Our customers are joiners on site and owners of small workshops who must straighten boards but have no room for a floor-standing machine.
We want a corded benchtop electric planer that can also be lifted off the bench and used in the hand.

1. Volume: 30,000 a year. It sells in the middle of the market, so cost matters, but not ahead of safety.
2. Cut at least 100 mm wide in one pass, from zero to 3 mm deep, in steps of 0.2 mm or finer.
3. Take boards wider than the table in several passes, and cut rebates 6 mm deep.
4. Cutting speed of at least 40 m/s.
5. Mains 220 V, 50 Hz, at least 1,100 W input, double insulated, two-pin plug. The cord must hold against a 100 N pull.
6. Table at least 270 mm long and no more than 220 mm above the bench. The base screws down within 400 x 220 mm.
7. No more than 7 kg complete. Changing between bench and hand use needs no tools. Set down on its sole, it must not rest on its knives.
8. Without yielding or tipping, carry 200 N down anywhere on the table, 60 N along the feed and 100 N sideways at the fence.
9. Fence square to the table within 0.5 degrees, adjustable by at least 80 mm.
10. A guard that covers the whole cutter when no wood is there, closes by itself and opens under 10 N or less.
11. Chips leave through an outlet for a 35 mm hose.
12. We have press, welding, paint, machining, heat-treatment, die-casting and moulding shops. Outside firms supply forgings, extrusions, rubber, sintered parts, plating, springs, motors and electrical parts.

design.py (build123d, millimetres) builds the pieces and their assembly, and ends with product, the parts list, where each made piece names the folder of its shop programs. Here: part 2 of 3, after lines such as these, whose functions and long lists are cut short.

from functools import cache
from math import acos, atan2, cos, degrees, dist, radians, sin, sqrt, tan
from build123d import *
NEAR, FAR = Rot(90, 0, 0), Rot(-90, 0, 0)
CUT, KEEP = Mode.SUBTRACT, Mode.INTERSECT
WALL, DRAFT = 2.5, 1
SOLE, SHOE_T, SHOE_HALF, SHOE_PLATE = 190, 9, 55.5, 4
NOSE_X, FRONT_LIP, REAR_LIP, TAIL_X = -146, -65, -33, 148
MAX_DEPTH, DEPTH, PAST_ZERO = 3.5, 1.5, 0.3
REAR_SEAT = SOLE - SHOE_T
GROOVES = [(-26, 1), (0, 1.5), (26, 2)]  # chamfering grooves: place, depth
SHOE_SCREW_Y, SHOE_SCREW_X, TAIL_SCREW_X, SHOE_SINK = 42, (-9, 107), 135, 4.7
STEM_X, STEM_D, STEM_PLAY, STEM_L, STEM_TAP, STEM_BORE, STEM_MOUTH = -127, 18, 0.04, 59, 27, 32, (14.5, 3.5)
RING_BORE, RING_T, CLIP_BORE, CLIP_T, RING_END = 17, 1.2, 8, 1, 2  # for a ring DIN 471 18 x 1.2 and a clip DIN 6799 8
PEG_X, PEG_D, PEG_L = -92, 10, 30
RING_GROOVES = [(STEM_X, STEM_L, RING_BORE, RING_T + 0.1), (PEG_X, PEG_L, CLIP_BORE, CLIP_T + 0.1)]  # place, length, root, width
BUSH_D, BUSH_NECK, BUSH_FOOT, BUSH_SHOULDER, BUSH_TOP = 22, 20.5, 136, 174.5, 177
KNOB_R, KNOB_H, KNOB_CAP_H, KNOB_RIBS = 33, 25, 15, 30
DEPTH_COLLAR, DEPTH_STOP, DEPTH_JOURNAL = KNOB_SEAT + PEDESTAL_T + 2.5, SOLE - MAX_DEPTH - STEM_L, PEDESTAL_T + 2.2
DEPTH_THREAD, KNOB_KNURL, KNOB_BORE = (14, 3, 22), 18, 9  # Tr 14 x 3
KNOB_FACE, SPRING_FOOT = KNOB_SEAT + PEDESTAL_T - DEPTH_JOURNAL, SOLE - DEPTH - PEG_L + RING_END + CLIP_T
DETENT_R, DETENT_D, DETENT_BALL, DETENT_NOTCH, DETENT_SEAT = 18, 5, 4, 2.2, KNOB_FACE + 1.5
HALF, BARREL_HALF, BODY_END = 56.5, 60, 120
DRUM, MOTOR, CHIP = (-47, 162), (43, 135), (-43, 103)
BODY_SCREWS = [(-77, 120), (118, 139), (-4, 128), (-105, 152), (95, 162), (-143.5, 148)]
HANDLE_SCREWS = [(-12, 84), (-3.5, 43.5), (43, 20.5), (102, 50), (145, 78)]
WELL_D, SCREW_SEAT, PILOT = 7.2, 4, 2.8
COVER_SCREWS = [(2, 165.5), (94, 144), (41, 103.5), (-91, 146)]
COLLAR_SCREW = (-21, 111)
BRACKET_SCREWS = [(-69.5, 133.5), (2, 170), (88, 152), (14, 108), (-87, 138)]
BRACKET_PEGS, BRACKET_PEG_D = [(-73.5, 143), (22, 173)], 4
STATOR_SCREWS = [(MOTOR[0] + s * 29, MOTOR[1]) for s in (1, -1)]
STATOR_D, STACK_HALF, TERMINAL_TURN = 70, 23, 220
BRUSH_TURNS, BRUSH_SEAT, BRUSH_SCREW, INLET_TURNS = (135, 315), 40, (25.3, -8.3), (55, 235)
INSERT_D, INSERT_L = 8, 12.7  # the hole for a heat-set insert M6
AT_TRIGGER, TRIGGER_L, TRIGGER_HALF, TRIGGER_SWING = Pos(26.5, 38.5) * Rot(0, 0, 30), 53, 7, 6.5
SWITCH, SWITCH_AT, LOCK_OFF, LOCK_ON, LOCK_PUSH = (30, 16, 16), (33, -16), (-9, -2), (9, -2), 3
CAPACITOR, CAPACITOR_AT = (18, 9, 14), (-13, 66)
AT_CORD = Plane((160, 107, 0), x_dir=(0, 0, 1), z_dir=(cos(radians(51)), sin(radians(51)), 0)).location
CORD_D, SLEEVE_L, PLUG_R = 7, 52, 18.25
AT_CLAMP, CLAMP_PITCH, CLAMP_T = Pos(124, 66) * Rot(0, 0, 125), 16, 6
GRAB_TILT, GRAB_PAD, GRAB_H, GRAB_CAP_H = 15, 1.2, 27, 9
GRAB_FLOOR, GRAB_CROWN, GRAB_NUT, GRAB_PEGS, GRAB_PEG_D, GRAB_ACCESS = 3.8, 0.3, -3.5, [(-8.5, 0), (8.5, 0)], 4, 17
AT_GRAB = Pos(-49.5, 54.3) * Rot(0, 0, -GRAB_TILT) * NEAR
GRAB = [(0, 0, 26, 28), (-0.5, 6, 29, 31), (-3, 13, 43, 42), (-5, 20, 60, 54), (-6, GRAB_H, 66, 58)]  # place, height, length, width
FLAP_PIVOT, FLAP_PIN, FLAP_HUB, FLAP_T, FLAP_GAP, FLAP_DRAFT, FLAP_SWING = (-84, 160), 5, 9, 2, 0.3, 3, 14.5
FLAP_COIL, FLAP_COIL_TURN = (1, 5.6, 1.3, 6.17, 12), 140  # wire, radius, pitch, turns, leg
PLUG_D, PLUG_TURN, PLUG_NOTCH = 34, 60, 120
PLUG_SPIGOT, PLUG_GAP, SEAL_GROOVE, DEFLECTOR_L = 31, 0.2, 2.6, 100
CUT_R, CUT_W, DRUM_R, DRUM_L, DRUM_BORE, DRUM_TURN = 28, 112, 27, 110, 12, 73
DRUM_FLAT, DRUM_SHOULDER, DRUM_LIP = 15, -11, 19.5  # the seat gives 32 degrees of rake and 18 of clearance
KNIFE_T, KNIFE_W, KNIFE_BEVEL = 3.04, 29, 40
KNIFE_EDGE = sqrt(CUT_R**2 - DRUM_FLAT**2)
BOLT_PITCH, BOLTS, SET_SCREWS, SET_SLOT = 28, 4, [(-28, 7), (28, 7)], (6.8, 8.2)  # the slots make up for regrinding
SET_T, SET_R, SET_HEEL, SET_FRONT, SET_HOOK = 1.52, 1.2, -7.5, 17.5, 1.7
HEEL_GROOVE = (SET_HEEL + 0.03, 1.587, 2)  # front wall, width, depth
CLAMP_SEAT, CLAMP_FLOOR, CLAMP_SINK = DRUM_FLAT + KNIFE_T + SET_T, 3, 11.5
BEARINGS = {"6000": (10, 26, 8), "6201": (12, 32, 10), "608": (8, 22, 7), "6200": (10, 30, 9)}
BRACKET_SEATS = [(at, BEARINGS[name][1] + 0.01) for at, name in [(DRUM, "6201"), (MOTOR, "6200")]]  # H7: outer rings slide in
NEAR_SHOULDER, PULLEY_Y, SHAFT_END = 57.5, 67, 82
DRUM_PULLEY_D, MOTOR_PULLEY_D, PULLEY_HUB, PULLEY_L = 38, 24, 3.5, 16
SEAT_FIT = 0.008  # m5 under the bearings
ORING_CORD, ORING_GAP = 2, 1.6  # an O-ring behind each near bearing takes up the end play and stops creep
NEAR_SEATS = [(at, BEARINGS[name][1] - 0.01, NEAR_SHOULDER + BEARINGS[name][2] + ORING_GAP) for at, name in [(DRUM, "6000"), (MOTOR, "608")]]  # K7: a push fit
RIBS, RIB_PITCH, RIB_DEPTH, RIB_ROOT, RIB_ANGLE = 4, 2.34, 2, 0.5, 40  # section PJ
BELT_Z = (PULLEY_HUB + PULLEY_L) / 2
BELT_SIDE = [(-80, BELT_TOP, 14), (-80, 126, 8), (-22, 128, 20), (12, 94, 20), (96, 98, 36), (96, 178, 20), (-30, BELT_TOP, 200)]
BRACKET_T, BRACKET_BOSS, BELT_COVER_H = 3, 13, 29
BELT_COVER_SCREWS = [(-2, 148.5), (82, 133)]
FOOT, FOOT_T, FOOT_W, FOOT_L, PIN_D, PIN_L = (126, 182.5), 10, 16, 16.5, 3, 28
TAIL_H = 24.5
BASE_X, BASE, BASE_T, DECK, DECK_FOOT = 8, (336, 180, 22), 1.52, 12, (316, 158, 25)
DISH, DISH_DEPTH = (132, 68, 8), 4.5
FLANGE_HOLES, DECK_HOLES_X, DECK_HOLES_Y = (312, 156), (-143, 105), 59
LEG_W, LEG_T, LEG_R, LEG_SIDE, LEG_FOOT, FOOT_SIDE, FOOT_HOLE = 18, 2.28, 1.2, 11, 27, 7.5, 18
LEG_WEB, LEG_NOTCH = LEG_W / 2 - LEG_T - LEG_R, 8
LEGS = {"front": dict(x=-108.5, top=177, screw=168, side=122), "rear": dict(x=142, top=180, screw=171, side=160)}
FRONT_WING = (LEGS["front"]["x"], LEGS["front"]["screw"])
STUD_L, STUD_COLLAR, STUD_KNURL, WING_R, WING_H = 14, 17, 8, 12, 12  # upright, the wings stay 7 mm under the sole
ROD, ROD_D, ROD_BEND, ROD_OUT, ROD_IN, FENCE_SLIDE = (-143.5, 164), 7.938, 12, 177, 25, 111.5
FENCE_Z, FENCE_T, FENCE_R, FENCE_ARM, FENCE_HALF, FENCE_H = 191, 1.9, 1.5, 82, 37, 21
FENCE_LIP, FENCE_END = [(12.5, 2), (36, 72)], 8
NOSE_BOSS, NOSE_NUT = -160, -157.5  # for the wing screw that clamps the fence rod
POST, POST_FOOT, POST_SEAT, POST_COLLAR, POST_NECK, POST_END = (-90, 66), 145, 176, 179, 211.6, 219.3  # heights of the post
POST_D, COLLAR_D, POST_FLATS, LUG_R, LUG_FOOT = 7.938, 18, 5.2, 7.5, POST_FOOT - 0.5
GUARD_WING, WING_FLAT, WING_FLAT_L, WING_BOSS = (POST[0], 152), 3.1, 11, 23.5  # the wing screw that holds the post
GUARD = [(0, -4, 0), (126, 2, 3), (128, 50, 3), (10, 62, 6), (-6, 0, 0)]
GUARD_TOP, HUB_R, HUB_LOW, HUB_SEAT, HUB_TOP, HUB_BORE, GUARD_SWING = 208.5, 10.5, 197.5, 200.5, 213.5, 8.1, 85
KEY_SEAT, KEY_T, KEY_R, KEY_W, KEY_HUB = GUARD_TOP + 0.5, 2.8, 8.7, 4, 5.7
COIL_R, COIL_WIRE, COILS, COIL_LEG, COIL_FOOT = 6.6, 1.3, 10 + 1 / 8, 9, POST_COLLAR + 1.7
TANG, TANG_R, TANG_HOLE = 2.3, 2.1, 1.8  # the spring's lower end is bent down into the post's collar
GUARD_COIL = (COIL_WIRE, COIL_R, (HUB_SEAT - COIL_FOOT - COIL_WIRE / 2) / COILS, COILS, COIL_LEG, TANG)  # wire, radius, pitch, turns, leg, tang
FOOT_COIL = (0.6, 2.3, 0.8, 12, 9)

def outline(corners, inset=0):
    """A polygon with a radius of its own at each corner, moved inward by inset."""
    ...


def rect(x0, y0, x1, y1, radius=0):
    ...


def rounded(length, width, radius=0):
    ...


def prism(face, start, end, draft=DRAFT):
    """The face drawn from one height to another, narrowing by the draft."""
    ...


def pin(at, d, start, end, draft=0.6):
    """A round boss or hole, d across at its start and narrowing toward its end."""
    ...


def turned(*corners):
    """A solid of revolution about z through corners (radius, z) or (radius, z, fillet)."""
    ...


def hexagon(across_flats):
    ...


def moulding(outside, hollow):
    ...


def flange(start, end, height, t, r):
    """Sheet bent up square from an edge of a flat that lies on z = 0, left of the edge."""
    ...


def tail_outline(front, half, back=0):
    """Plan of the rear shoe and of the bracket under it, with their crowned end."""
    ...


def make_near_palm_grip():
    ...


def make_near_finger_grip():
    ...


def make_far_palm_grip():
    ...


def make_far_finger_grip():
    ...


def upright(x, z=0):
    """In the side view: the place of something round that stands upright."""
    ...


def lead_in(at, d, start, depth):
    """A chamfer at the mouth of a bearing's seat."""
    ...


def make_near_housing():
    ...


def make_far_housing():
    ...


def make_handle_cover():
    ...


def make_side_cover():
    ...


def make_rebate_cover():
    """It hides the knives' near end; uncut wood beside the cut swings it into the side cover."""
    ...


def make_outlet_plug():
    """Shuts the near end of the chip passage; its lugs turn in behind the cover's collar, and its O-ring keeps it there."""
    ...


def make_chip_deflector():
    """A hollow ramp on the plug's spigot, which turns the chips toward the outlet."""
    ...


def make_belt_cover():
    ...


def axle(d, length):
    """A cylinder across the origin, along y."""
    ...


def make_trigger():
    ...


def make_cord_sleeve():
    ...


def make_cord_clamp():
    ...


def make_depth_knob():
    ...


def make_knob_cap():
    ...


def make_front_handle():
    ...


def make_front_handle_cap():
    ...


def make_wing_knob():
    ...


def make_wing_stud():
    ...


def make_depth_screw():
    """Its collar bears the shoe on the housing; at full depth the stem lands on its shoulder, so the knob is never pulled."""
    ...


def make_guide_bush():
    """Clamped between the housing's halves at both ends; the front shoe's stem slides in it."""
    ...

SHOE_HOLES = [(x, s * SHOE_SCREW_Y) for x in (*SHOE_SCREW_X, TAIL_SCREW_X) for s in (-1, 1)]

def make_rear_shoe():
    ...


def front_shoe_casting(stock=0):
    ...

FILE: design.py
def make_front_shoe():
    with BuildPart() as shoe:
        add(front_shoe_casting())
        for y, depth in GROOVES:
            with Locations((0, y, 0)):
                Box(400, depth * sqrt(2), depth * sqrt(2), rotation=(45, 0, 0), mode=CUT)
        major, pitch, _ = DEPTH_THREAD
        add([pin((STEM_X, 0), d, -STEM_L, depth - STEM_L, 0) for d, depth in [STEM_MOUTH, (major, STEM_TAP), (major - pitch, STEM_BORE)]], mode=CUT)
        add([Pos(x, 0, RING_END - length) * tube(STEM_D + 1, root, width) for x, length, root, width in RING_GROOVES], mode=CUT)
    return shoe.part


def tail_body(inset=0):
    """Loft rows: depth, how far the end steps in, how far the sides do."""
    rows = [(0, 0, 0), (10, 0.4, 0), (10.6, 1, 0), (17.5, 2, 0), (19.5, 4, 8), (TAIL_H, 13, 18)]
    if inset:
        rows = [(-1, 0.5, 0), (15, 2, 0.8), (17.2, 3.5, 6.5), (TAIL_H - inset, 11, 16)]
    with BuildPart() as body:
        for depth, back, side in rows:
            with BuildSketch(Plane.XY.offset(-depth)):
                add(outline(tail_outline(BODY_END + 0.3 + inset + depth / 30, HALF - side - inset, back + inset)))
        loft(ruled=True)
    return body.part


TAIL_SCREW_DROP = REAR_SEAT - LEGS["rear"]["screw"]


def tail_stud_holes(d, depth, draft=0):
    return [Pos(LEGS["rear"]["x"], s * HALF, -TAIL_SCREW_DROP) * side * pin((0, 0), d, 0, depth, draft) for s, side in [(-1, FAR), (1, NEAR)]]


def tail_bracket_forms():
    x, foot_stop = LEGS["rear"]["x"], FOOT[1] - FOOT_T / 2 - REAR_SEAT
    with BuildPart() as outside:
        add(tail_body())
        with Locations((x, 0)), GridLocations(0, 2 * HALF - 14, 1, 2):
            add(prism(rounded(6, 7, 1.5), -TAIL_H, -TAIL_SCREW_DROP - 5.5, 3), mode=CUT)  # cores the wing screw's boss
    with BuildPart() as room:
        add(tail_body(WALL))
        for s in -1, 1:
            add(pin((TAIL_SCREW_X, s * SHOE_SCREW_Y), 7.4, 0, -TAIL_H, -2), mode=CUT)
            add(Pos(x + 2, s * (HALF - 6)) * prism(rounded(16, 14, 1), -TAIL_H, 5.5 - TAIL_SCREW_DROP, 2), mode=CUT)
            add(Pos(FOOT[0] - 2, s * 11.5) * prism(rounded(11, 4.4), -TAIL_H, 0, 2), mode=CUT)  # bears the foot's pin
        add([pin((TAIL_SCREW_X, s * SHOE_SCREW_Y), 3, 1, -9, 2) for s in (-1, 1)])
        add(Pos(TAIL_X - 4, 0) * prism(rounded(20, 4), -TAIL_H, foot_stop, 2), mode=CUT)  # stops the folded foot
        add(prism(rect(BODY_END - 2, -FOOT_W / 2 - 0.8, FOOT[0], FOOT_W / 2 + 0.8), 1, foot_stop - 0.5, 2))
    return outside.part, room.part


def make_tail_bracket():
    with BuildPart() as tail:
        add(moulding(*tail_bracket_forms()))
        for s in -1, 1:
            add([pin((TAIL_SCREW_X, s * SHOE_SCREW_Y), d, 0, -depth, 0) for d, depth in [(4, 9), (3.3, 11)]], mode=CUT)
        add(tail_stud_holes(6, 15), mode=CUT)
    return tail.part


def parking_foot_forms():
    """About its pin; it stands along z and folds toward +x."""
    with BuildPart() as outside:
        add(prism(rounded(FOOT_T, FOOT_W), 0, FOOT_L, 0.6))
        fillet(outside.edges().group_by(Axis.Z)[-1], 1.5)
        add(axle(FOOT_T, FOOT_W) & prism(rounded(12, FOOT_W), 0, -6))
    with BuildPart() as room:
        add(prism(rounded(FOOT_T - 4.6, FOOT_W - 5), -1, FOOT_L - WALL, 0.6))
        add(prism(rounded(FOOT_T + 2, FOOT_W - 5), -FOOT_T / 2 - 1, 3.5, 0.6))
    return outside.part, room.part


def make_parking_foot():
    return moulding(*parking_foot_forms()) - axle(PIN_D + 0.3, 2 * FOOT_W)


# ---------------------------------------------------------------- drive
def bracket_forms(stock=0):
    """Bearing bracket, whose lug is the socket for the guard's post; and the hollows in its inner face."""
    post_z = POST[1] - HALF
    lug = [(POST[0] - LUG_R, 0), (POST[0] + LUG_R, 0), (POST[0] + LUG_R - 0.3, post_z + LUG_R, 6), (POST[0] - LUG_R + 0.3, post_z + LUG_R, 6)]
    ear = [(POST[0] - LUG_R + 1, POST_SEAT - 1), (POST[0] - LUG_R + 1, 131, 7), (-74, 131), (-74, POST_SEAT - 1)]
    with BuildPart() as bracket:
        add(prism(outline(BELT_SIDE), 0, BRACKET_T, 2))
        add(NEAR * prism(outline(lug), -POST_SEAT, -LUG_FOOT, 0) & prism(rect(-120, LUG_FOOT, -60, POST_SEAT + 2), 0, 20, 1.5))
        add(pin(GUARD_WING, 13, post_z, WING_BOSS, 2))
        add(pin(GUARD_WING, 4.8, WING_BOSS, post_z + 5.5, 2), mode=CUT)
        add(prism(outline(ear), 0, BRACKET_T, 2))
        if stock:
            extrude(bracket.faces().sort_by(Axis.Z)[0], stock)
        for at, d in BRACKET_SEATS:
            add(pin(at, d + 7, 1, BRACKET_BOSS, 2))
            add(pin(at, d - 5, BRACKET_BOSS + 1, -1, 2), mode=CUT)
        add([pin(at, 8, 1, BRACKET_BOSS, 2) for at in BELT_COVER_SCREWS])
        add([pin(at, PILOT, BRACKET_BOSS - 8.5, BRACKET_BOSS, -1) for at in BELT_COVER_SCREWS], mode=CUT)
        add([pin(at, 4.2, BRACKET_T + 1, -1, 2) for at in BRACKET_SCREWS], mode=CUT)
        with Locations(MOTOR), PolarLocations(27, 8):  # air outlets
            add(prism(rounded(11, 12, 3), BRACKET_T + 1, -1, 3), mode=CUT)
    seats = [pin(at, d - stock / 2, -1, PULLEY_Y - HALF - stock / 2, 2 if stock else 0) for at, d in BRACKET_SEATS]
    mouths = [pin(DRUM, 2 * CUT_R + 4, -1, 0.5, 3), *[lead_in(at, d, -1, 2.3) for at, d in BRACKET_SEATS]]
    return bracket.part, [*seats, *mouths, prism(rect(POST[0] - 4.5, LUG_FOOT + 3, POST[0] + 4.5, POST_SEAT - 4, 1), -1, 3, 3)]


def make_bearing_bracket():
    with BuildPart() as bracket:
        add(moulding(*bracket_forms()))
        add([pin(at, BRACKET_PEG_D + 0.2, -1, BRACKET_T + 1, 0) for at in BRACKET_PEGS], mode=CUT)
        add([upright(POST[0], POST[1] - HALF) * pin((0, 0), 8, LUG_FOOT - 1, POST_SEAT, 0), pin(GUARD_WING, 6, POST[1] - HALF, WING_BOSS, 0)], mode=CUT)
    return bracket.part.mirror(Plane.XY)


BOLT_PLACES = [(k - (BOLTS - 1) / 2) * BOLT_PITCH for k in range(BOLTS)]


def drum_section(stock=0):
    """A round with two knife seats; ahead of each edge a small gullet, in each seat a relief for the setting screws' tips."""
    gullet = [(DRUM_LIP, DRUM_FLAT + 1), (DRUM_LIP, 6, 5), (30, 1), (30, DRUM_FLAT + 1)]
    with BuildSketch() as section:
        Circle(DRUM_R + stock)
        with PolarLocations(0, 2):
            for room in rect(DRUM_SHOULDER + stock, DRUM_FLAT + stock, 40, 40, stock), outline(gullet), rect(4.2, DRUM_FLAT - 1.2, 11.5, 20, 0.5):
                add(room, mode=CUT)
    return section.face()


def make_drum():
    wall, width, depth = HEEL_GROOVE
    with BuildPart() as drum:
        add(prism(drum_section(), -DRUM_L / 2, DRUM_L / 2, 0))
        Hole(DRUM_BORE / 2)
        with PolarLocations(0, 2):
            add(prism(rect(wall - width, DRUM_FLAT - depth, wall, DRUM_FLAT), -DRUM_L / 2, DRUM_L / 2, 0), mode=CUT)
        with Locations(*[(0, 0, z) for z in BOLT_PLACES]):
            add(axle(6, 2 * DRUM_FLAT), mode=CUT)
    return drum.part


# Diameter and end of each step of the drum's shaft, from its near end: seat, body, knurl, collar, seat, relief, M10 (it tightens in use)
SHAFT_START = -NEAR_SHOULDER - BEARINGS["6000"][2]
SHAFT_STEPS = [(10 + SEAT_FIT, -NEAR_SHOULDER), (DRUM_BORE - 0.02, DRUM_L / 2 - 25), (DRUM_BORE + 0.08, DRUM_L / 2),
               (15.5, PULLEY_Y - BEARINGS["6201"][2]), (12 + SEAT_FIT, PULLEY_Y - 0.3), (8, PULLEY_Y + 2.2), (10, SHAFT_END)]


def make_drum_shaft():
    with BuildPart() as shaft:
        start = SHAFT_START
        for d, end in SHAFT_STEPS:
            add(pin((0, 0), d, start, end, 0))
            start = end
        ends = shaft.edges().filter_by(GeomType.CIRCLE).sort_by(Axis.Z)
        chamfer([ends[0], ends[-1]], 0.8)
    return shaft.part


KNIFE_BACK, KNIFE_SLOT = KNIFE_EDGE - KNIFE_W, 0.3  # the bolts' slots end there, and are open to the back

def make_knife():
    """x runs along the edge; the rake face is z = 0 and lies on the drum, the bevel faces outward."""
    heel = KNIFE_EDGE - KNIFE_T / tan(radians(KNIFE_BEVEL))
    with BuildPart() as knife:
        with BuildSketch(Plane.YZ):
            Polygon((KNIFE_BACK, 0), (KNIFE_EDGE, 0), (heel, KNIFE_T), (KNIFE_BACK, KNIFE_T), align=None)
        extrude(amount=CUT_W / 2, both=True)
        with BuildSketch(), Locations(*[(x, KNIFE_SLOT - 5) for x in BOLT_PLACES]):
            SlotCenterToCenter(10, 6.6, rotation=90)
        extrude(amount=KNIFE_T, mode=CUT)
        with Locations(*SET_SCREWS):
            Hole(2)
    return knife.part


SET_HALF, SET_BEND, SET_H = DRUM_L / 2 - 1, SET_HEEL + SET_R, SET_T + KNIFE_T + SET_HOOK
SET_FLAT = [(-SET_HALF, SET_BEND), (SET_HALF, SET_BEND), (SET_HALF, SET_FRONT, 1), (-SET_HALF, SET_FRONT, 1)]


def make_setting_plate():
    """Screwed to the knife on a gauge; its heel hooks into the drum's groove, which sets the edge level with the rear shoe."""
    with BuildPart() as plate:
        add(prism(outline(SET_FLAT), 0, SET_T, 0))
        add(flange(*SET_FLAT[:2], SET_H, SET_T, SET_R))
        with Locations(*[(x, 0) for x in BOLT_PLACES]):
            Hole(3.3)
        with BuildSketch(), Locations(*[(x, sum(SET_SLOT) / 2) for x, _ in SET_SCREWS]):
            SlotCenterToCenter(SET_SLOT[1] - SET_SLOT[0], 4.3, rotation=90)
        extrude(amount=SET_T, mode=CUT)
    return plate.part


def clamp_section():
    with BuildSketch() as section:
        Circle(DRUM_R)
        add(rect(DRUM_SHOULDER + 0.3, CLAMP_SEAT, SET_FRONT - 0.5, DRUM_R + 1), mode=KEEP)
        fillet(section.vertices(), 0.5)
    return section.face()


def make_clamp_plate():
    """It makes the drum round again, and sinks the heads of the bolts and setting screws."""
    with BuildPart() as plate:
        add(prism(clamp_section(), -DRUM_L / 2, DRUM_L / 2, 0))
        with Locations(*[Pos(0, DRUM_R, z) * FAR for z in BOLT_PLACES]):
            CounterBoreHole(3.3, CLAMP_SINK / 2, DRUM_R - CLAMP_SEAT - CLAMP_FLOOR)
        with Locations(*[Pos(sum(SET_SLOT) / 2, DRUM_R, z) * FAR for z, _ in SET_SCREWS]):
            Hole(5)
    return plate.part


RIB_PLACES = [BELT_Z + (k - (RIBS - 1) / 2) * RIB_PITCH for k in range(RIBS)]


def rib_line(r, depth=RIB_DEPTH):
    """The grooves of a pulley of that radius, down to a depth."""
    mouth = RIB_ROOT / 2 + RIB_DEPTH * tan(radians(RIB_ANGLE / 2))
    root = mouth - depth * tan(radians(RIB_ANGLE / 2))
    return [p for z in RIB_PLACES for p in [(r, z - mouth), (r - depth, z - root), (r - depth, z + root), (r, z + mouth)]]


def pulley(d, bore):
    hub = bore / 2 + 3.5
    with BuildPart() as wheel:
        add(turned((bore / 2, 0), (hub, 0), (hub, PULLEY_HUB), (d / 2, PULLEY_HUB), *rib_line(d / 2), (d / 2, PULLEY_L), (bore / 2, PULLEY_L)))
    return wheel.part


def make_drum_pulley():
    return pulley(DRUM_PULLEY_D, 10)


def make_motor_pulley():
    """M8 left-hand, so that it tightens in use."""
    return pulley(MOTOR_PULLEY_D, 8)


# ---------------------------------------------------------------- stand, fence and guard
def base_form(under):
    """All that lies below the base's top face, or below its underside."""
    t = BASE_T * under
    with BuildPart() as form:
        add(prism(rounded(BASE[0] + 60, BASE[1] + 60), -20, BASE_T - t, 0))
        step = t * tan(radians(32.5))
        add(prism(rounded(DECK_FOOT[0] - 2 * step, DECK_FOOT[1] - 2 * step, DECK_FOOT[2] - step), BASE_T - t, DECK - t, 25))
        step = t * tan(radians(22.5))
        add(prism(rounded(DISH[0] + 2 * step, DISH[1] + 2 * step, DISH[2] + 4 + step), DECK - t, DECK - DISH_DEPTH - t, 45), mode=CUT)
        bends = form.edges().filter_by(Plane.XY).filter_by(lambda edge: abs(edge.center().X) < BASE[0] / 2 and abs(edge.center().Y) < BASE[1] / 2)
        foot, dish, deck = bends.group_by(Axis.Z)
        fillet(deck, 5 - t)
        fillet(foot + dish, 3.8 + t)
    return form.part


LEG_BOLTS = [(leg["x"] - BASE_X, s * (HALF + LEG_T - FOOT_HOLE)) for leg in LEGS.values() for s in (-1, 1)]
BASE_HOLES = ([((sx * FLANGE_HOLES[0] / 2, sy * FLANGE_HOLES[1] / 2), BASE_T, 5.5) for sx in (-1, 1) for sy in (-1, 1)]
              + [((x, s * DECK_HOLES_Y), DECK, 10) for x in DECK_HOLES_X for s in (-1, 1)] + [(at, DECK, 5.5) for at in LEG_BOLTS])


def make_base():
    with BuildPart() as base:
        add(base_form(0))
        add(base_form(1), mode=CUT)
        add(prism(rounded(*BASE), -1, DECK + 1, 0), mode=KEEP)
        add([pin(at, d, top + 3, top - 3, 0) for at, top, d in BASE_HOLES], mode=CUT)
    return base.part


def leg_web(kind):
    """The leg's flat face; y runs up from the deck."""
    top, side = (LEGS[kind][key] - DECK for key in ("top", "side"))
    right = [(LEG_WEB, LEG_T + LEG_R), (LEG_WEB, side + 2.5), (LEG_W / 2, side + 2.5, 1), (LEG_W / 2, top, 1.5)]
    return right + [(-x, *rest) for x, *rest in right[::-1]]


def leg(kind):
    side, screw, bend = LEGS[kind]["side"] - DECK, LEGS[kind]["screw"] - DECK, LEG_T + LEG_R
    with BuildPart() as piece:
        add(prism(outline(leg_web(kind)), 0, LEG_T, 0))
        add(flange((-LEG_WEB, bend), (LEG_WEB, bend), LEG_FOOT, LEG_T, LEG_R))
        for s in 1, -1:
            add(flange(*[(s * LEG_WEB, y) for y in (FOOT_SIDE, side)][::s], LEG_SIDE, LEG_T, LEG_R))  # welded to the foot's flange
            add(FAR * flange(*[(s * LEG_WEB, -y) for y in (LEG_FOOT, LEG_NOTCH - 2)][::s], FOOT_SIDE, LEG_T, LEG_R))
        add([pin((0, screw), 6.6, -1, 3, 0), FAR * pin((0, -FOOT_HOLE), 5.5, -1, 3, 0)], mode=CUT)
    return piece.part


def make_front_leg():
    return leg("front")


def make_rear_leg():
    return leg("rear")


ROD_RISE = FENCE_Z + FENCE_T + 1.5 - ROD[1]


def make_fence_rod():
    with BuildPart() as rod:
        with BuildLine() as path:
            FilletPolyline((0, ROD_OUT + ROD_IN, 0), (0, 0, 0), (0, 0, ROD_RISE), radius=ROD_BEND)
        with BuildSketch(Plane.XY.offset(ROD_RISE)):
            Circle(ROD_D / 2)
        sweep(path=path.wire())
    return rod.part


def fence_arm():
    right = [(7, -14, 6), *FENCE_LIP, (FENCE_HALF, FENCE_ARM - 7), (FENCE_HALF, FENCE_ARM)]
    return right + [(-x, *rest) for x, *rest in right[::-1]]


def make_fence_plate():
    """An arm with stiffening lips, and the upright face with its ends folded back."""
    face = Pos(0, FENCE_ARM + FENCE_T + FENCE_R) * NEAR
    with BuildPart() as plate:
        add(prism(outline(fence_arm()), 0, FENCE_T, 0))
        add(flange((FENCE_HALF, FENCE_ARM), (-FENCE_HALF, FENCE_ARM), FENCE_H, FENCE_T, FENCE_R))
        for s in 1, -1:
            add(flange(*[(s * x, y) for x, y in FENCE_LIP][::s], 6, FENCE_T, FENCE_R))
            add(face * flange(*[(s * FENCE_HALF, z) for z in (6, FENCE_H)][::s], FENCE_END, FENCE_T, FENCE_R))
        Hole(4.05)
    return plate.part


POST_STEPS = [(POST_D, POST_SEAT), (COLLAR_D, POST_COLLAR), (POST_D, POST_NECK), (4.5, POST_NECK + 0.8), (5, POST_END)]  # diameter and end of each
WING_FLATS, TANG_AT = (90, 90 + GUARD_SWING), (-TANG_R, -COIL_R)


def make_guard_post():
    """It comes out of its socket with the whole guard. A wing screw holds it by a flat: at work, or turned aside to change the knives."""
    with BuildPart() as post:
        start = POST_FOOT
        for d, end in POST_STEPS:
            add(pin((0, 0), d, start, end, 0))
            start = end
        with PolarLocations(0, 2):
            add(prism(rect(-5, POST_FLATS / 2, 5, 5), KEY_SEAT, POST_NECK, 0), mode=CUT)
        add([Rot(0, 0, a) * prism(rect(WING_FLAT, -5, 5, 5), POST_FOOT, POST_FOOT + WING_FLAT_L, 0) for a in WING_FLATS], mode=CUT)
        add(pin(TANG_AT, TANG_HOLE, POST_SEAT, POST_COLLAR, 0), mode=CUT)
    return post.part


def key_outline():
    with BuildSketch() as key:
        Circle(KEY_HUB)
        RectangleRounded(2 * KEY_R, KEY_W, 0.5)
    return key.face()


def key_bore():
    with BuildSketch() as bore:
        Circle(4.06)
        Rectangle(10, POST_FLATS + 0.12, mode=KEEP)
    return bore.face()


def make_guard_key():
    """It stops the guard over the drum, and right open."""
    with BuildPart() as key:
        add(prism(key_outline(), 0, KEY_T, 0))
        add(prism(key_bore(), 0, KEY_T, 0), mode=CUT)
    return key.part


def make_guard():
    with BuildPart() as guard:
        add(prism(outline(GUARD), GUARD_TOP, HUB_LOW + 0.5, 2))
        with BuildPart(mode=CUT):
            add(prism(outline(GUARD, WALL), HUB_LOW, GUARD_TOP - WALL, 2))
            add([prism(rect(0, y - 1, 140, y + 1), GUARD_TOP, HUB_LOW - 1) for y in (20, 38)], mode=CUT)
        add(NEAR * prism(outline([(60, HUB_LOW), (135, HUB_LOW), (135, HUB_LOW + 6)]), -80, 20, 0), mode=CUT)
        add(turned((0, HUB_LOW), (HUB_R - 0.3, HUB_LOW), (HUB_R, GUARD_TOP), (HUB_R - 0.15, HUB_TOP, 1), (0, HUB_TOP)))
        add(pin((0, 0), 2 * COIL_R + 2.4, HUB_LOW, HUB_SEAT), mode=CUT)
        add(pin((0, 0), 10.8, HUB_SEAT, POST_COLLAR, 0.5))  # a long sleeve, inside the spring
        add(pin((0, 0), HUB_BORE, POST_COLLAR, HUB_TOP, 0), mode=CUT)
        with PolarLocations(7.2, 7, -76):  # coring
            add(pin((0, 0), 3, HUB_LOW, GUARD_TOP - WALL), mode=CUT)
        with PolarLocations(COIL_R + COIL_WIRE / 2, 1, 360 * COILS - 90):  # slot for the spring's upper leg
            add(prism(rect(-COIL_WIRE - 0.4, 0, 0, COIL_LEG + 1), HUB_LOW, HUB_SEAT, 0), mode=CUT)
        with BuildSketch(Plane.XY.offset(GUARD_TOP)):  # the key's swing, between two dogs
            Circle(KEY_R + 0.45)
            for side in 0, 90 - GUARD_SWING:
                with PolarLocations(0, 2, side):
                    add(rect(KEY_W / 2 + 0.05, KEY_W / 2 + 0.05, 12, 12), mode=CUT)
            Circle(KEY_HUB + 0.3)
        extrude(amount=HUB_TOP - GUARD_TOP, mode=CUT, taper=-0.5)
    return guard.part


def leg_tips(wire, r, pitch, turns, leg, tang=0):
    return Vector(r, -TANG_R, -TANG_R - tang) if tang else Vector(r, -leg), Vector(r, leg, pitch * turns).rotate(Axis.Z, 360 * turns)


def torsion_spring(wire, r, pitch, turns, leg, tang=0):
    coil = Edge.make_helix(pitch, pitch * turns, r)
    tips = leg_tips(wire, r, pitch, turns, leg, tang)
    legs = [Edge.make_spline([coil @ end, tip], [(coil % end) * (2 * end - 1), tip - coil @ end]) for end, tip in enumerate(tips)]
    if tang:
        knee = tips[0] + (0, 0, tang)
        legs[:1] = Edge.make_spline([coil @ 0, knee], [-(coil % 0), (0, 0, -1)]), Edge.make_line(knee, tips[0])
    path = Wire([coil, *legs])
    return Solid.sweep(Face(Wire.make_circle(wire / 2, Plane(path @ 0, z_dir=path % 0))), path, is_frenet=False)


def make_guard_spring():
    """Wound up, it swings the guard shut from every position."""
    return torsion_spring(*GUARD_COIL)


def make_foot_spring():
    return torsion_spring(*FOOT_COIL)


def make_rebate_spring():
    """One leg lies under the rebate cover's ramp, the other on a screw boss of the side cover."""
    return torsion_spring(*FLAP_COIL)


DEPTH_COIL, TRIGGER_COIL = (15, 1.6, BUSH_SHOULDER - SPRING_FOOT), (7, 0.6, -SWITCH_AT[1] - SWITCH[1] / 2)  # outside, wire, fitted length


def tube(outer, bore, length):
    return turned((bore / 2, 0), (outer / 2, 0), (outer / 2, length), (bore / 2, length))


def make_depth_spring():
    """Between the peg's clip and the housing: it draws the shoe onto its screw, the way the work presses it."""
    outer, wire, length = DEPTH_COIL
    return tube(outer, outer - 2 * wire, length)


def make_trigger_spring():
    outer, wire, length = TRIGGER_COIL
    return tube(outer, outer - 2 * wire, length)


# ---------------------------------------------------------------- bought parts
def cross_recess(top, d):
    return [prism(rounded(*size), top + 0.1, top - d / 2, 8) for size in [(d, d / 4), (d / 4, d)]]


def pan_screw(d, length, head, height, point=0):
    tip = [(0, -length), (d / 10, -length), (d / 2, point - length)] if point else [(0, -length), (d / 2, -length)]
    with BuildPart() as screw:
        add(turned(*tip, (d / 2, 0), (head / 2, 0), (head / 2, height, height / 2), (0, height)))
        add(cross_recess(height, d), mode=CUT)
    return screw.part


def tapping_screw(d, length):
    return pan_screw(d, length, round(1.9 * d, 1) - 0.05, 0.83 * d, 0.8 * d)


def countersunk_screw(d, length, point=0):
    tip = [(0, -length), (d / 10, -length), (d / 2, point - length)] if point else [(0, -length), (d / 2, -length)]
    with BuildPart() as screw:
        add(turned(*tip, (d / 2, d / 2 - 4.48), (4.48, 0), (0, 0)))
        add(cross_recess(0, d) if point else prism(hexagon(2.5), 0, -1.8, 0), mode=CUT)
    return screw.part


def socket_screw(d, length, head, height, radius, key):
    with BuildPart() as screw:
        add(turned((0, -length), (d / 2, -length), (d / 2, 0), (head / 2, 0), (head / 2, height, radius), (0, height)))
        add(prism(hexagon(key), height, 0.4 * height, 0), mode=CUT)
    return screw.part


def nut(d, across_flats, height):
    return prism(hexagon(across_flats), 0, height, 0) - pin((0, 0), d, 0, height, 0)


def lock_nut():
    """M5, with its nylon collar."""
    return nut(5, 8, 4.7) + Pos(0, 0, 4.7) * tube(7.5, 5, 1.5)


def circlip(outer, bore, t, gap):
    return tube(outer, bore, t) - prism(rect(-gap / 2, 0, gap / 2, outer), 0, t, 0)


def detent():
    """A spring plunger's body; it bears on its collar, at z = 0."""
    r, bore = DETENT_D / 2, DETENT_BALL / 2 + 0.05
    return turned((bore, -1), (r + 0.3, -1), (r + 0.3, 0), (r, 0), (r, 5), (0, 5), (0, 3.5), (bore, 3.5))


def rings(name):
    bore, outer, width = BEARINGS[name]
    race = bore + 0.32 * (outer - bore)
    return tube(race, bore, width), tube(outer, race + 0.6, width)


BRUSH_HOLES = [tuple(Vector(BRUSH_SCREW[0], -BRUSH_SCREW[1]).rotate(Axis.Z, -a))[:2] for a in BRUSH_TURNS]


def stator():
    """Field stack with its coils, the brush holders' seats and the terminals; z runs toward the belt."""
    with BuildPart() as field:
        add(pin((0, 0), STATOR_D - 0.1, -STACK_HALF, STACK_HALF, 0) & prism(rounded(80, 60), -50, 50, 0))  # the air passes its flats
        add(pin((0, 0), 58, -STACK_HALF - 12, STACK_HALF + 12, 0) & prism(rounded(40, 70), -50, 50, 0))
        add([Rot(0, 0, -a) * prism(rect(10, -5, 31, 11.5), -BRUSH_SEAT, -STACK_HALF, 0) for a in BRUSH_TURNS])
        add(Rot(0, 0, -TERMINAL_TURN) * prism(rect(30, -6, 39, 6), -6, 6, 0))
        add([pin((0, 0), 42, -38, 50, 0), pin((0, 0), 29, -60, 0, 0)], mode=CUT)
        add([pin(at, 3, -BRUSH_SEAT, 8 - BRUSH_SEAT, 0) for at in BRUSH_HOLES], mode=CUT)
        add([pin((x - MOTOR[0], 0), 4, -STACK_HALF, 12 - STACK_HALF, 0) for x, _ in STATOR_SCREWS], mode=CUT)
    return field.part


def brush_holder():
    """With its brush and spring; it plugs onto the field's terminal, and comes out through a window under the side cover."""
    with BuildPart() as holder:
        add([prism(rect(17.5, -4.5, 30, 4.5), 0, 10, 0), prism(rect(14, -3, 18, 3), 1, 9, 0), prism(rect(22, -11.3, 28.6, 0, 2.5), 0, 1.5, 0)])
        with Locations(BRUSH_SCREW):
            Hole(1.6)
    return holder.part


def armature():
    """Shaft, commutator, wound core and fan."""
    near_end, shoulder = -NEAR_SHOULDER - BEARINGS["608"][2], PULLEY_Y - BEARINGS["6200"][2]
    near_seat, far_seat = (8 + SEAT_FIT) / 2, (10 + SEAT_FIT) / 2
    with BuildPart() as rotor:
        add(turned((0, near_end), (near_seat, near_end), (near_seat, -NEAR_SHOULDER), (5.5, -NEAR_SHOULDER), (5.5, -54), (14, -54), (14, -37),
                   (19, -34), (19, -STACK_HALF), (20.5, -STACK_HALF), (20.5, STACK_HALF), (19, STACK_HALF), (19, 34), (10, 38),
                   (10, 52), (6.5, 52), (6.5, shoulder), (far_seat, shoulder), (far_seat, PULLEY_Y - 0.3), (4, PULLEY_Y - 0.3),
                   (4, SHAFT_END), (0, SHAFT_END)))
        with PolarLocations(0, 9):
            with Locations((20.5, 0, 46)):
                Box(23, 1.5, 12, rotation=(-35, 0, 0))  # blows toward the belt
    return rotor.part


def belt():
    big, small, span = DRUM_PULLEY_D / 2, MOTOR_PULLEY_D / 2, dist(DRUM, MOTOR)
    lean = degrees(acos((big - small) / span))
    on = lambda x, r, angle: (x + r * cos(radians(angle)), r * sin(radians(angle)))
    with BuildPart() as band:
        with BuildLine() as path:
            ThreePointArc(on(0, big, lean), on(0, big, 180), on(0, big, -lean))
            Line(on(0, big, -lean), on(span, small, -lean))
            ThreePointArc(on(span, small, -lean), on(span, small, 0), on(span, small, lean))
            Line(on(span, small, lean), on(0, big, lean))
        with BuildSketch(Plane.XZ.rotated((0, 0, lean))):
            edge = RIBS * RIB_PITCH / 2
            Polygon((big, BELT_Z + edge), *rib_line(big, 1.7)[::-1], (big, BELT_Z - edge), (big + 1.6, BELT_Z - edge),
                    (big + 1.6, BELT_Z + edge), align=None)
        sweep(path=path.wire())
    return band.part


def switch_body():
    length, height, width = SWITCH
    with BuildPart() as switch:
        Box(length, height, width)
        with GridLocations(length + 5, 7, 2, 2):
            Box(5, 3, 1)  # terminals
        add([FAR * pin((0, 0), 5.2, -1.2, height, 0), pin(LOCK_ON, 6.2, -1.8, -width, 0), pin(LOCK_OFF, 6.2, 5.2, -width, 0)], mode=CUT)
        add(prism(rect(LOCK_OFF[0], -1.2, 1.7, 3.1), -0.2, 5.2, 0), mode=CUT)
    return switch.part


def lock_off_button():
    """Its arm lies under the plunger until the button is pushed."""
    return pin(LOCK_OFF, 6, 2, -23, 0) + prism(rect(LOCK_OFF[0], -1, 1.5, 2.9), 0, 2, 0)


def mains_plug():
    """CEE 7/17: a round face with two pins of 4.8 mm at 19 mm."""
    with BuildPart() as plug:
        add(turned((0, 0), (6, 0), (9, 16), (PLUG_R, 26, 3), (PLUG_R, 44), (0, 44)))
        add([pin((0, y), 4.8, 44, 63, 0) for y in (-9.5, 9.5)])
    return plug.part


if __name__ == "__main__":
    def across(at, y, facing=FAR):
        return Pos(at[0], y, at[1]) * facing

    def spot(place, *point):
        return list((place * Pos(*point)).position)

    def way(place, *direction):
        return list((place * Pos(*direction)).position - place.position)

    FLIP = Rot(180, 0, 0)
    drum_at = [across(DRUM, 0) * Rot(0, 0, DRUM_TURN + turn) for turn in (0, 180)]
    flats = [at * Plane((0, DRUM_FLAT, 0), x_dir=(0, 0, 1), z_dir=(0, 1, 0)).location for at in drum_at]
    brushes = [across(MOTOR, -BRUSH_SEAT, NEAR) * Rot(0, 0, a) for a in BRUSH_TURNS]
    trigger_at, grab_at, cord_at = NEAR * AT_TRIGGER, NEAR * AT_GRAB, NEAR * AT_CORD
    switch_at, clamp_at = trigger_at * Pos(SWITCH_AT), NEAR * AT_CLAMP
    knob_at = Pos(STEM_X, 0, KNOB_FACE) * FLIP
    ball_at = [STEM_X - DETENT_R, 0, KNOB_FACE + sqrt(DETENT_BALL**2 - DETENT_NOTCH**2) / 2]
    plug_at = across(CHIP, -BARREL_HALF, NEAR) * Rot(0, 0, PLUG_NOTCH)
    legs = {kind: [Pos(leg["x"], s * (HALF + LEG_T), DECK) * Rot(0, 0, 90 - s * 90) * NEAR for s in (-1, 1)] for kind, leg in LEGS.items()}

    wing_angles = [("front", -1, -50), ("front", 1, 90), ("rear", -1, 12), ("rear", 1, 90)]
    studs = [across((LEGS[kind]["x"], LEGS[kind]["screw"]), s * (HALF + LEG_T + 0.5), FAR if s > 0 else NEAR) * Rot(0, 0, turn)
             for kind, s, turn in wing_angles]
    studs += [Pos(ROD[0] - ROD_D / 2 - STUD_L, 0, ROD[1]) * Rot(0, -90, 0) * Rot(0, 0, 45), across(GUARD_WING, POST[1] + WING_FLAT + STUD_L) * Rot(0, 0, 90)]
    leg_bolts = [Pos(x + BASE_X, y) for x, y in LEG_BOLTS]
    inner, outer = ({name: rings(name)[k] for name in BEARINGS} for k in (0, 1))
    near_bearing = {"6000": across(DRUM, -NEAR_SHOULDER, NEAR), "608": across(MOTOR, -NEAR_SHOULDER, NEAR)}
    far_bearing = {"6201": across(DRUM, PULLEY_Y, NEAR), "6200": across(MOTOR, PULLEY_Y, NEAR)}
    belt_turn = degrees(atan2(DRUM[1] - MOTOR[1], MOTOR[0] - DRUM[0]))
    foot_coil_at = across(FOOT, leg_tips(*FOOT_COIL)[1].Z / 2, NEAR) * Rot(0, 0, 180)
    guard_coil_at = Pos(*POST, COIL_FOOT) * Rot(0, 0, -90)
    flap_coil_at = across(FLAP_PIVOT, -BARREL_HALF - FLAP_COIL[0], NEAR) * Rot(0, 0, FLAP_COIL_TURN)
    long_screw, short_screw, sole_screw = tapping_screw(3.5, 16), tapping_screw(3.5, 13), countersunk_screw(4.2, 19, 3)
    knife, setting_plate, clamp_plate, knife_bolt = make_knife(), make_setting_plate(), make_clamp_plate(), socket_screw(6, 16, 10.5, 3.3, 2.8, 4)
    front_leg, rear_leg, wing, stud = make_front_leg(), make_rear_leg(), make_wing_knob(), make_wing_stud()
    o_rings = [across(at, ORING_GAP / 2 - floor) * Torus((round(d) - ORING_CORD) / 2, ORING_CORD / 2) for at, d, floor in NEAR_SEATS]
    PLUG_AT = (318, -60, PLUG_R)

    assembly = Compound(children=[
        Pos(BASE_X, 0) * make_base(),  # Base-1
        *[at * front_leg for at in legs["front"]],  # Front leg
        *[at * rear_leg for at in legs["rear"]],  # Rear leg
        *[at * Pos(0, 0, DECK + LEG_T) * pan_screw(5, 12, 9.5, 3.7) for at in leg_bolts],  # Leg screw
        *[at * Pos(0, 0, DECK - BASE_T) * FLIP * lock_nut() for at in leg_bolts],  # Leg nut
        *[at * stud for at in studs],  # Wing stud
        *[at * Pos(0, 0, STUD_COLLAR) * wing for at in studs],  # Wing knob
        *[at * FLIP * tube(12, 6.4, 0.5) for at in studs[:4]],  # Wing washer
        *[across(FRONT_WING, s * HALF, side) * tube(INSERT_D + 0.08, 6, INSERT_L) for s, side in [(-1, FAR), (1, NEAR)]],  # Wing insert
        Pos(NOSE_NUT, 0, ROD[1]) * Rot(0, 90, 0) * Rot(0, 0, 90) * nut(6, 10, 5.2),  # Fence nut-1
        NEAR * make_near_housing(),  # Near housing-1
        NEAR * make_far_housing(),  # Far housing-1
        NEAR * make_handle_cover(),  # Handle cover-1
        NEAR * make_near_palm_grip(),  # Near palm grip-1
        NEAR * make_near_finger_grip(),  # Near finger grip-1
        NEAR * make_far_palm_grip(),  # Far palm grip-1
        NEAR * make_far_finger_grip(),  # Far finger grip-1
        *[across(at, -SCREW_SEAT, NEAR) * long_screw for at in BODY_SCREWS],  # Housing screw
        *[across(at, -SCREW_SEAT, NEAR) * long_screw for at in HANDLE_SCREWS],  # Handle screw
        Pos(0, -BARREL_HALF) * NEAR * make_side_cover(),  # Side cover-1
        Pos(0, -BARREL_HALF) * NEAR * make_rebate_cover(),  # Rebate cover-1
        flap_coil_at * make_rebate_spring(),  # Rebate spring-1
        *[across(at, -BARREL_HALF - 3, NEAR) * short_screw for at in [*COVER_SCREWS, COLLAR_SCREW]],  # Cover screw
        plug_at * Pos(0, 0, -SEAL_GROOVE / 2) * Torus((PLUG_SPIGOT + ORING_CORD) / 2, ORING_CORD / 2),  # Plug seal-1
        plug_at * make_outlet_plug(),  # Outlet plug-1
        across(CHIP, SEAL_GROOVE - BARREL_HALF) * Rot(0, 0, -90) * make_chip_deflector(),  # Chip deflector-1
        Pos(0, HALF) * NEAR * make_bearing_bracket(),  # Bearing bracket-1
        *[across(at, HALF + BRACKET_T) * short_screw for at in BRACKET_SCREWS],  # Bracket screw
        Pos(0, HALF + BRACKET_T) * NEAR * make_belt_cover(),  # Belt cover-1
        *[across(at, HALF + BRACKET_BOSS + 3) * tapping_screw(3.5, 9.5) for at in BELT_COVER_SCREWS],  # Belt cover screw
        across(MOTOR, 0) * stator(),  # Stator-1
        across(MOTOR, 0) * armature(),  # Armature-1
        *[across(at, -STACK_HALF - 4, NEAR) * tube(9, 4.3, 0.8) for at in STATOR_SCREWS],  # Stator washer
        *[across(at, -STACK_HALF - 4.8, NEAR) * pan_screw(4, 12, 8, 3.1) for at in STATOR_SCREWS],  # Stator screw
        *[at * brush_holder() for at in brushes],  # Brush holder
        *[at * Pos(*BRUSH_SCREW, 1.5) * pan_screw(3, 8, 5.6, 2.4) for at in brushes],  # Brush screw
        near_bearing["608"] * inner["608"],  # Bearing 608 inner-1
        near_bearing["608"] * outer["608"],  # Bearing 608 outer-1
        far_bearing["6200"] * inner["6200"],  # Bearing 6200 inner-1
        far_bearing["6200"] * outer["6200"],  # Bearing 6200 outer-1
        near_bearing["6000"] * inner["6000"],  # Bearing 6000 inner-1
        near_bearing["6000"] * outer["6000"],  # Bearing 6000 outer-1
        far_bearing["6201"] * inner["6201"],  # Bearing 6201 inner-1
        far_bearing["6201"] * outer["6201"],  # Bearing 6201 outer-1
        o_rings[0],  # Drum O-ring-1
        o_rings[1],  # Motor O-ring-1
        drum_at[0] * make_drum(),  # Drum-1
        across(DRUM, 0) * make_drum_shaft(),  # Drum shaft-1
        *[at * knife for at in flats],  # Knife
        *[at * Pos(0, 0, KNIFE_T + SET_T) * Rot(0, 180, 0) * setting_plate for at in flats],  # Setting plate
        *[at * Pos(*place, KNIFE_T + SET_T) * pan_screw(4, 5, 8, 3.1) for at in flats for place in SET_SCREWS],  # Setting screw
        *[at * clamp_plate for at in drum_at],  # Clamp plate
        *[at * Pos(x, 0, KNIFE_T + SET_T + CLAMP_FLOOR) * knife_bolt for at in flats for x in BOLT_PLACES],  # Knife bolt
        across(DRUM, PULLEY_Y) * make_drum_pulley(),  # Drum pulley-1
        across(MOTOR, PULLEY_Y) * make_motor_pulley(),  # Motor pulley-1
        across(DRUM, PULLEY_Y) * Rot(0, 0, belt_turn) * belt(),  # Belt-1
        Pos(0, 0, SOLE) * make_rear_shoe(),  # Rear shoe-1
        *[Pos(*at, SOLE - 0.2) * sole_screw for at in SHOE_HOLES[:4]],  # Sole screw
        Pos(0, 0, REAR_SEAT) * make_tail_bracket(),  # Tail bracket-1
        *[Pos(*at, SOLE - 0.2) * countersunk_screw(4, 16) for at in SHOE_HOLES[4:]],  # Tail screw
        Pos(FOOT[0], 0, FOOT[1]) * make_parking_foot(),  # Parking foot-1
        across(FOOT, -PIN_L / 2) * pin((0, 0), PIN_D, 0, PIN_L, 0),  # Foot pin-1
        foot_coil_at * make_foot_spring(),  # Foot spring-1
        Pos(0, 0, SOLE - DEPTH) * make_front_shoe(),  # Front shoe-1
        Pos(STEM_X, 0, BUSH_FOOT) * make_guide_bush(),  # Guide bush-1
        Pos(STEM_X, 0, SOLE - DEPTH - STEM_L + RING_END) * Rot(0, 0, -90) * circlip(21.8, RING_BORE, RING_T, 2),  # Stop ring-1
        Pos(PEG_X, 0, SPRING_FOOT - CLIP_T) * circlip(16, CLIP_BORE, CLIP_T, 7),  # Spring clip-1
        Pos(PEG_X, 0, SPRING_FOOT) * make_depth_spring(),  # Depth spring-1
        Pos(STEM_X - DETENT_R, 0, DETENT_SEAT) * detent(),  # Detent-1
        Pos(*ball_at) * Sphere(DETENT_BALL / 2),  # Detent ball-1
        knob_at * FLIP * tube(20, 10.5, 2),  # Knob washer-1
        knob_at * make_depth_knob(),  # Depth knob-1
        Pos(STEM_X, 0, DEPTH_STOP) * FLIP * make_depth_screw(),  # Depth screw-1
        knob_at * Pos(0, 0, KNOB_H) * make_knob_cap(),  # Knob cap-1
        grab_at * Pos(0, 0, GRAB_PAD) * make_front_handle(),  # Front handle-1
        grab_at * Pos(GRAB[-1][0], 0, GRAB_PAD + GRAB_H) * make_front_handle_cap(),  # Front handle cap-1
        grab_at * Pos(0, 0, GRAB_PAD + GRAB_FLOOR) * tube(16, 8.4, 1.6),  # Handle washer-1
        grab_at * Pos(0, 0, GRAB_PAD + GRAB_FLOOR + 1.6) * socket_screw(8, 20, 13, 8, 0.8, 6),  # Handle bolt-1
        grab_at * Pos(0, 0, GRAB_NUT) * FLIP * Rot(0, 0, 90) * nut(8, 13, 6.8),  # Handle nut-1
        trigger_at * FAR * make_trigger(),  # Trigger-1
        switch_at * switch_body(),  # Switch-1
        switch_at * FAR * pin((0, 0), 5, 3, -SWITCH_AT[1], 0),  # Switch plunger-1
        switch_at * lock_off_button(),  # Lock-off button-1
        switch_at * pin(LOCK_ON, 6, -5, -23, 0),  # Lock button-1
        switch_at * FAR * Pos(0, 0, SWITCH[1] / 2) * make_trigger_spring(),  # Trigger spring-1
        NEAR * Pos(CAPACITOR_AT) * Box(*CAPACITOR),  # Capacitor-1
        cord_at * NEAR * make_cord_sleeve(),  # Cord sleeve-1
        clamp_at * make_cord_clamp(),  # Cord clamp-1
        *[clamp_at * Pos(s * CLAMP_PITCH / 2, 0, CLAMP_T) * tapping_screw(2.9, 13) for s in (-1, 1)],  # Clamp screw
        Pos(PLUG_AT) * Rot(0, 90, 0) * mains_plug(),  # Plug-1
        Pos(ROD[0], -ROD_OUT, ROD[1]) * make_fence_rod(),  # Fence rod-1
        Pos(ROD[0], -ROD_OUT, FENCE_Z) * make_fence_plate(),  # Fence plate-1
        Pos(POST) * make_guard_post(),  # Guard post-1
        guard_coil_at * make_guard_spring(),  # Guard spring-1
        Pos(POST) * make_guard(),  # Guard-1
        Pos(*POST, KEY_SEAT) * make_guard_key(),  # Guard key-1
        Pos(*POST, KEY_SEAT + KEY_T) * tube(10, 5.3, 1),  # Guard washer-1
        Pos(*POST, KEY_SEAT + KEY_T + 1) * lock_nut(),  # Guard nut-1
    ])

    def made(material, finish, *names):
        return {name: {"folder": name.lower().replace(" ", "_"), "material": material, "finish": finish} for name in names}

    def copies(name, count, first=1):
        return [f"{name}-{k}" for k in range(first, first + count)]

    def put(what, direction=None, travel=40, **more):
        return {"put": [what] if isinstance(what, str) else what, **({"from": direction, "travel": travel} if direction else {}), **more}

    def group(name, *steps):
        return {"group": name, "steps": list(steps)}

    def bearing(name):
        return [f"Bearing {name} inner-1", f"Bearing {name} outer-1"]

    def lead(finish, *points, d=2):
        """A wire through (x, y, z) points, each with its direction."""
        return {"d": d, "finish": finish, "through": [["frame", list(p), list(w)] for p, w in points]}

    UP, DOWN, TO_NEAR, TO_FAR = [0, 0, 1], [0, 0, -1], [0, -1, 0], [0, 1, 0]
    GREY_PAINT, BLACK, DARK = "#8b898d paint", "#1d1d20 plastic", "#3c3c42 plastic"
    CORES = [("brown plastic", 1), ("blue plastic", -1)]
    MOTOR_UNIT = "double-insulated universal motor 220 V 1300 W 25000 rpm with fan, thermal fuse and M8 left-hand shaft end"
    SWITCH_UNIT = "two-pole trigger switch 250 V 10 A with lock-off and lock-on buttons"
    DETENT_UNIT = "spring plunger 5 x 6 with collar and 4 mm ball, 3 to 6.5 N"
    along_grip, press_way, grab_way = way(trigger_at, 1, 0, 0), way(trigger_at, 0, 1, 0), way(grab_at, 0, 0, 1)
    back = lambda v: [-c for c in v]
    terminal = lambda end, level: spot(switch_at, end * (SWITCH[0] / 2 + 5), level * 3.5, 0)
    motor_at = across(MOTOR, 0) * Rot(0, 0, -TERMINAL_TURN)
    cord_end = spot(clamp_at, 0, 6, -1)
    guard_tips, foot_tips, flap_tips = ([spot(at, *tip) for tip in leg_tips(*coil)]
                                        for at, coil in [(guard_coil_at, GUARD_COIL), (foot_coil_at, FOOT_COIL), (flap_coil_at, FLAP_COIL)])

    product = {
        "name": "110 mm electric planer in its bench stand",
        "yearly": 30000,
        "pieces": {
            **made("PA6-GF30 V0", "#6fb31f plastic", "Near housing", "Far housing", "Handle cover"),
            **made("TPE", "black rubber", "Near palm grip", "Near finger grip", "Far palm grip", "Far finger grip", "Cord sleeve"),
            **made("PA6-GF30", DARK, "Side cover", "Rebate cover", "Outlet plug", "Chip deflector"),
            **made("PA6-GF30", BLACK, "Belt cover", "Parking foot", "Cord clamp", "Guard"),
            **made("ABS", BLACK, "Depth knob", "Knob cap", "Front handle", "Front handle cap"),
            **made("PA6", "#f8401a plastic", "Trigger"),
            **made("PA6", "#ff7412 plastic", "Wing knob"),
            **made("aluminium A380", "aluminium", "Rear shoe", "Front shoe", "Bearing bracket"),
            **made("aluminium A380", GREY_PAINT, "Tail bracket"),
            **made("aluminium 6061-T6", "aluminium", "Drum", "Clamp plate", "Drum pulley", "Motor pulley"),
            **made("brass C360", "brass", "Guide bush"),
            **made("steel C45", "steel", "Drum shaft"),
            **made("tool steel O1", "steel", "Knife"),
            **made("steel DC01", "zinc steel", "Setting plate"),
            **made("sintered steel", "blackened steel", "Guard key"),
            **made("cold-heading steel C10C", "blackened steel", "Wing stud", "Depth screw", "Guard post"),
            **made("steel DC01", GREY_PAINT, "Base", "Front leg", "Rear leg", "Fence plate"),
            **made("structural steel S355", GREY_PAINT, "Fence rod"),
            **made("spring steel", "blackened steel", "Guard spring"),
            **made("spring steel", "steel", "Foot spring", "Rebate spring", "Depth spring", "Trigger spring"),
            **{name: {"bought": size} for name, size in {
                "Stator screw": "ISO7045 M4x12", "Tail screw": "ISO10642 M4x16",  # with a locking patch
                "Leg screw": "ISO7045 M5x12", "Leg nut": "ISO7040 M5", "Wing washer": "DIN137 M6", "Spring clip": "DIN6799 8",
                "Knife bolt": "ISO7380 M6x16", "Setting screw": "ISO7045 M4x5", "Stator washer": "ISO7089 M4", "Brush screw": "ISO7045 M3x8",
                "Fence nut": "ISO4032 M6", "Guard washer": "ISO7089 M5", "Guard nut": "ISO7040 M5", "Foot pin": "ISO2338 3x28",
                "Bracket screw": "TAPPING 3.5x13", "Belt cover screw": "TAPPING 3.5x9.5", "Clamp screw": "TAPPING 2.9x13",
                "Knob washer": "ISO7089 M10", "Handle bolt": "ISO4762 M8x20", "Handle washer": "ISO7089 M8", "Handle nut": "ISO4032 M8",
                "Drum O-ring": "ORING 22x2", "Motor O-ring": "ORING 18x2", "Plug seal": "ORING 31x2"}.items()},
            **{name: {"bought": f"TAPPING 3.5x{length}", "finish": "blackened steel"}
               for name, length in [("Housing screw", 16), ("Handle screw", 16), ("Cover screw", 13)]},
            **{f"Bearing {name} {ring}": {"bought": f"ball bearing {name}-2RZ C3 with non-contact seals", "finish": "steel", "material": "steel"}
               for name in BEARINGS for ring in ("inner", "outer")},
            "Sole screw": {"bought": "countersunk tapping screw 4.2 x 19", "finish": "zinc steel", "material": "steel", "grams": 1.7,
                           "threads": [{"male": True, "d": 4.2, "pitch": -1.4, "from": [0, 0, -2.4], "to": [0, 0, -19]}]},

            "Stop ring": {"bought": "retaining ring DIN 471 18 x 1.2", "finish": "blackened steel", "material": "spring steel", "grams": 1.1,
                          "flexible": True},  # drawn without its ears
            # Its knurls stand 0.3 above the size drawn
            "Wing insert": {"bought": "knurled heat-set insert M6 x 12.7 for an 8 mm hole", "finish": "brass", "material": "brass", "grams": 2.8,
                            "threads": [{"male": False, "d": 6, "pitch": 1, "from": [0, 0, 0], "to": [0, 0, INSERT_L]}]},
            **{name: {"bought": DETENT_UNIT, "finish": "steel", "material": "stainless steel", "grams": 0.3} for name in ("Detent", "Detent ball")},
            "Brush holder": {"bought": "plug-in brush holder with carbon brush 6 x 8", "finish": "brass", "material": "brass", "grams": 5},
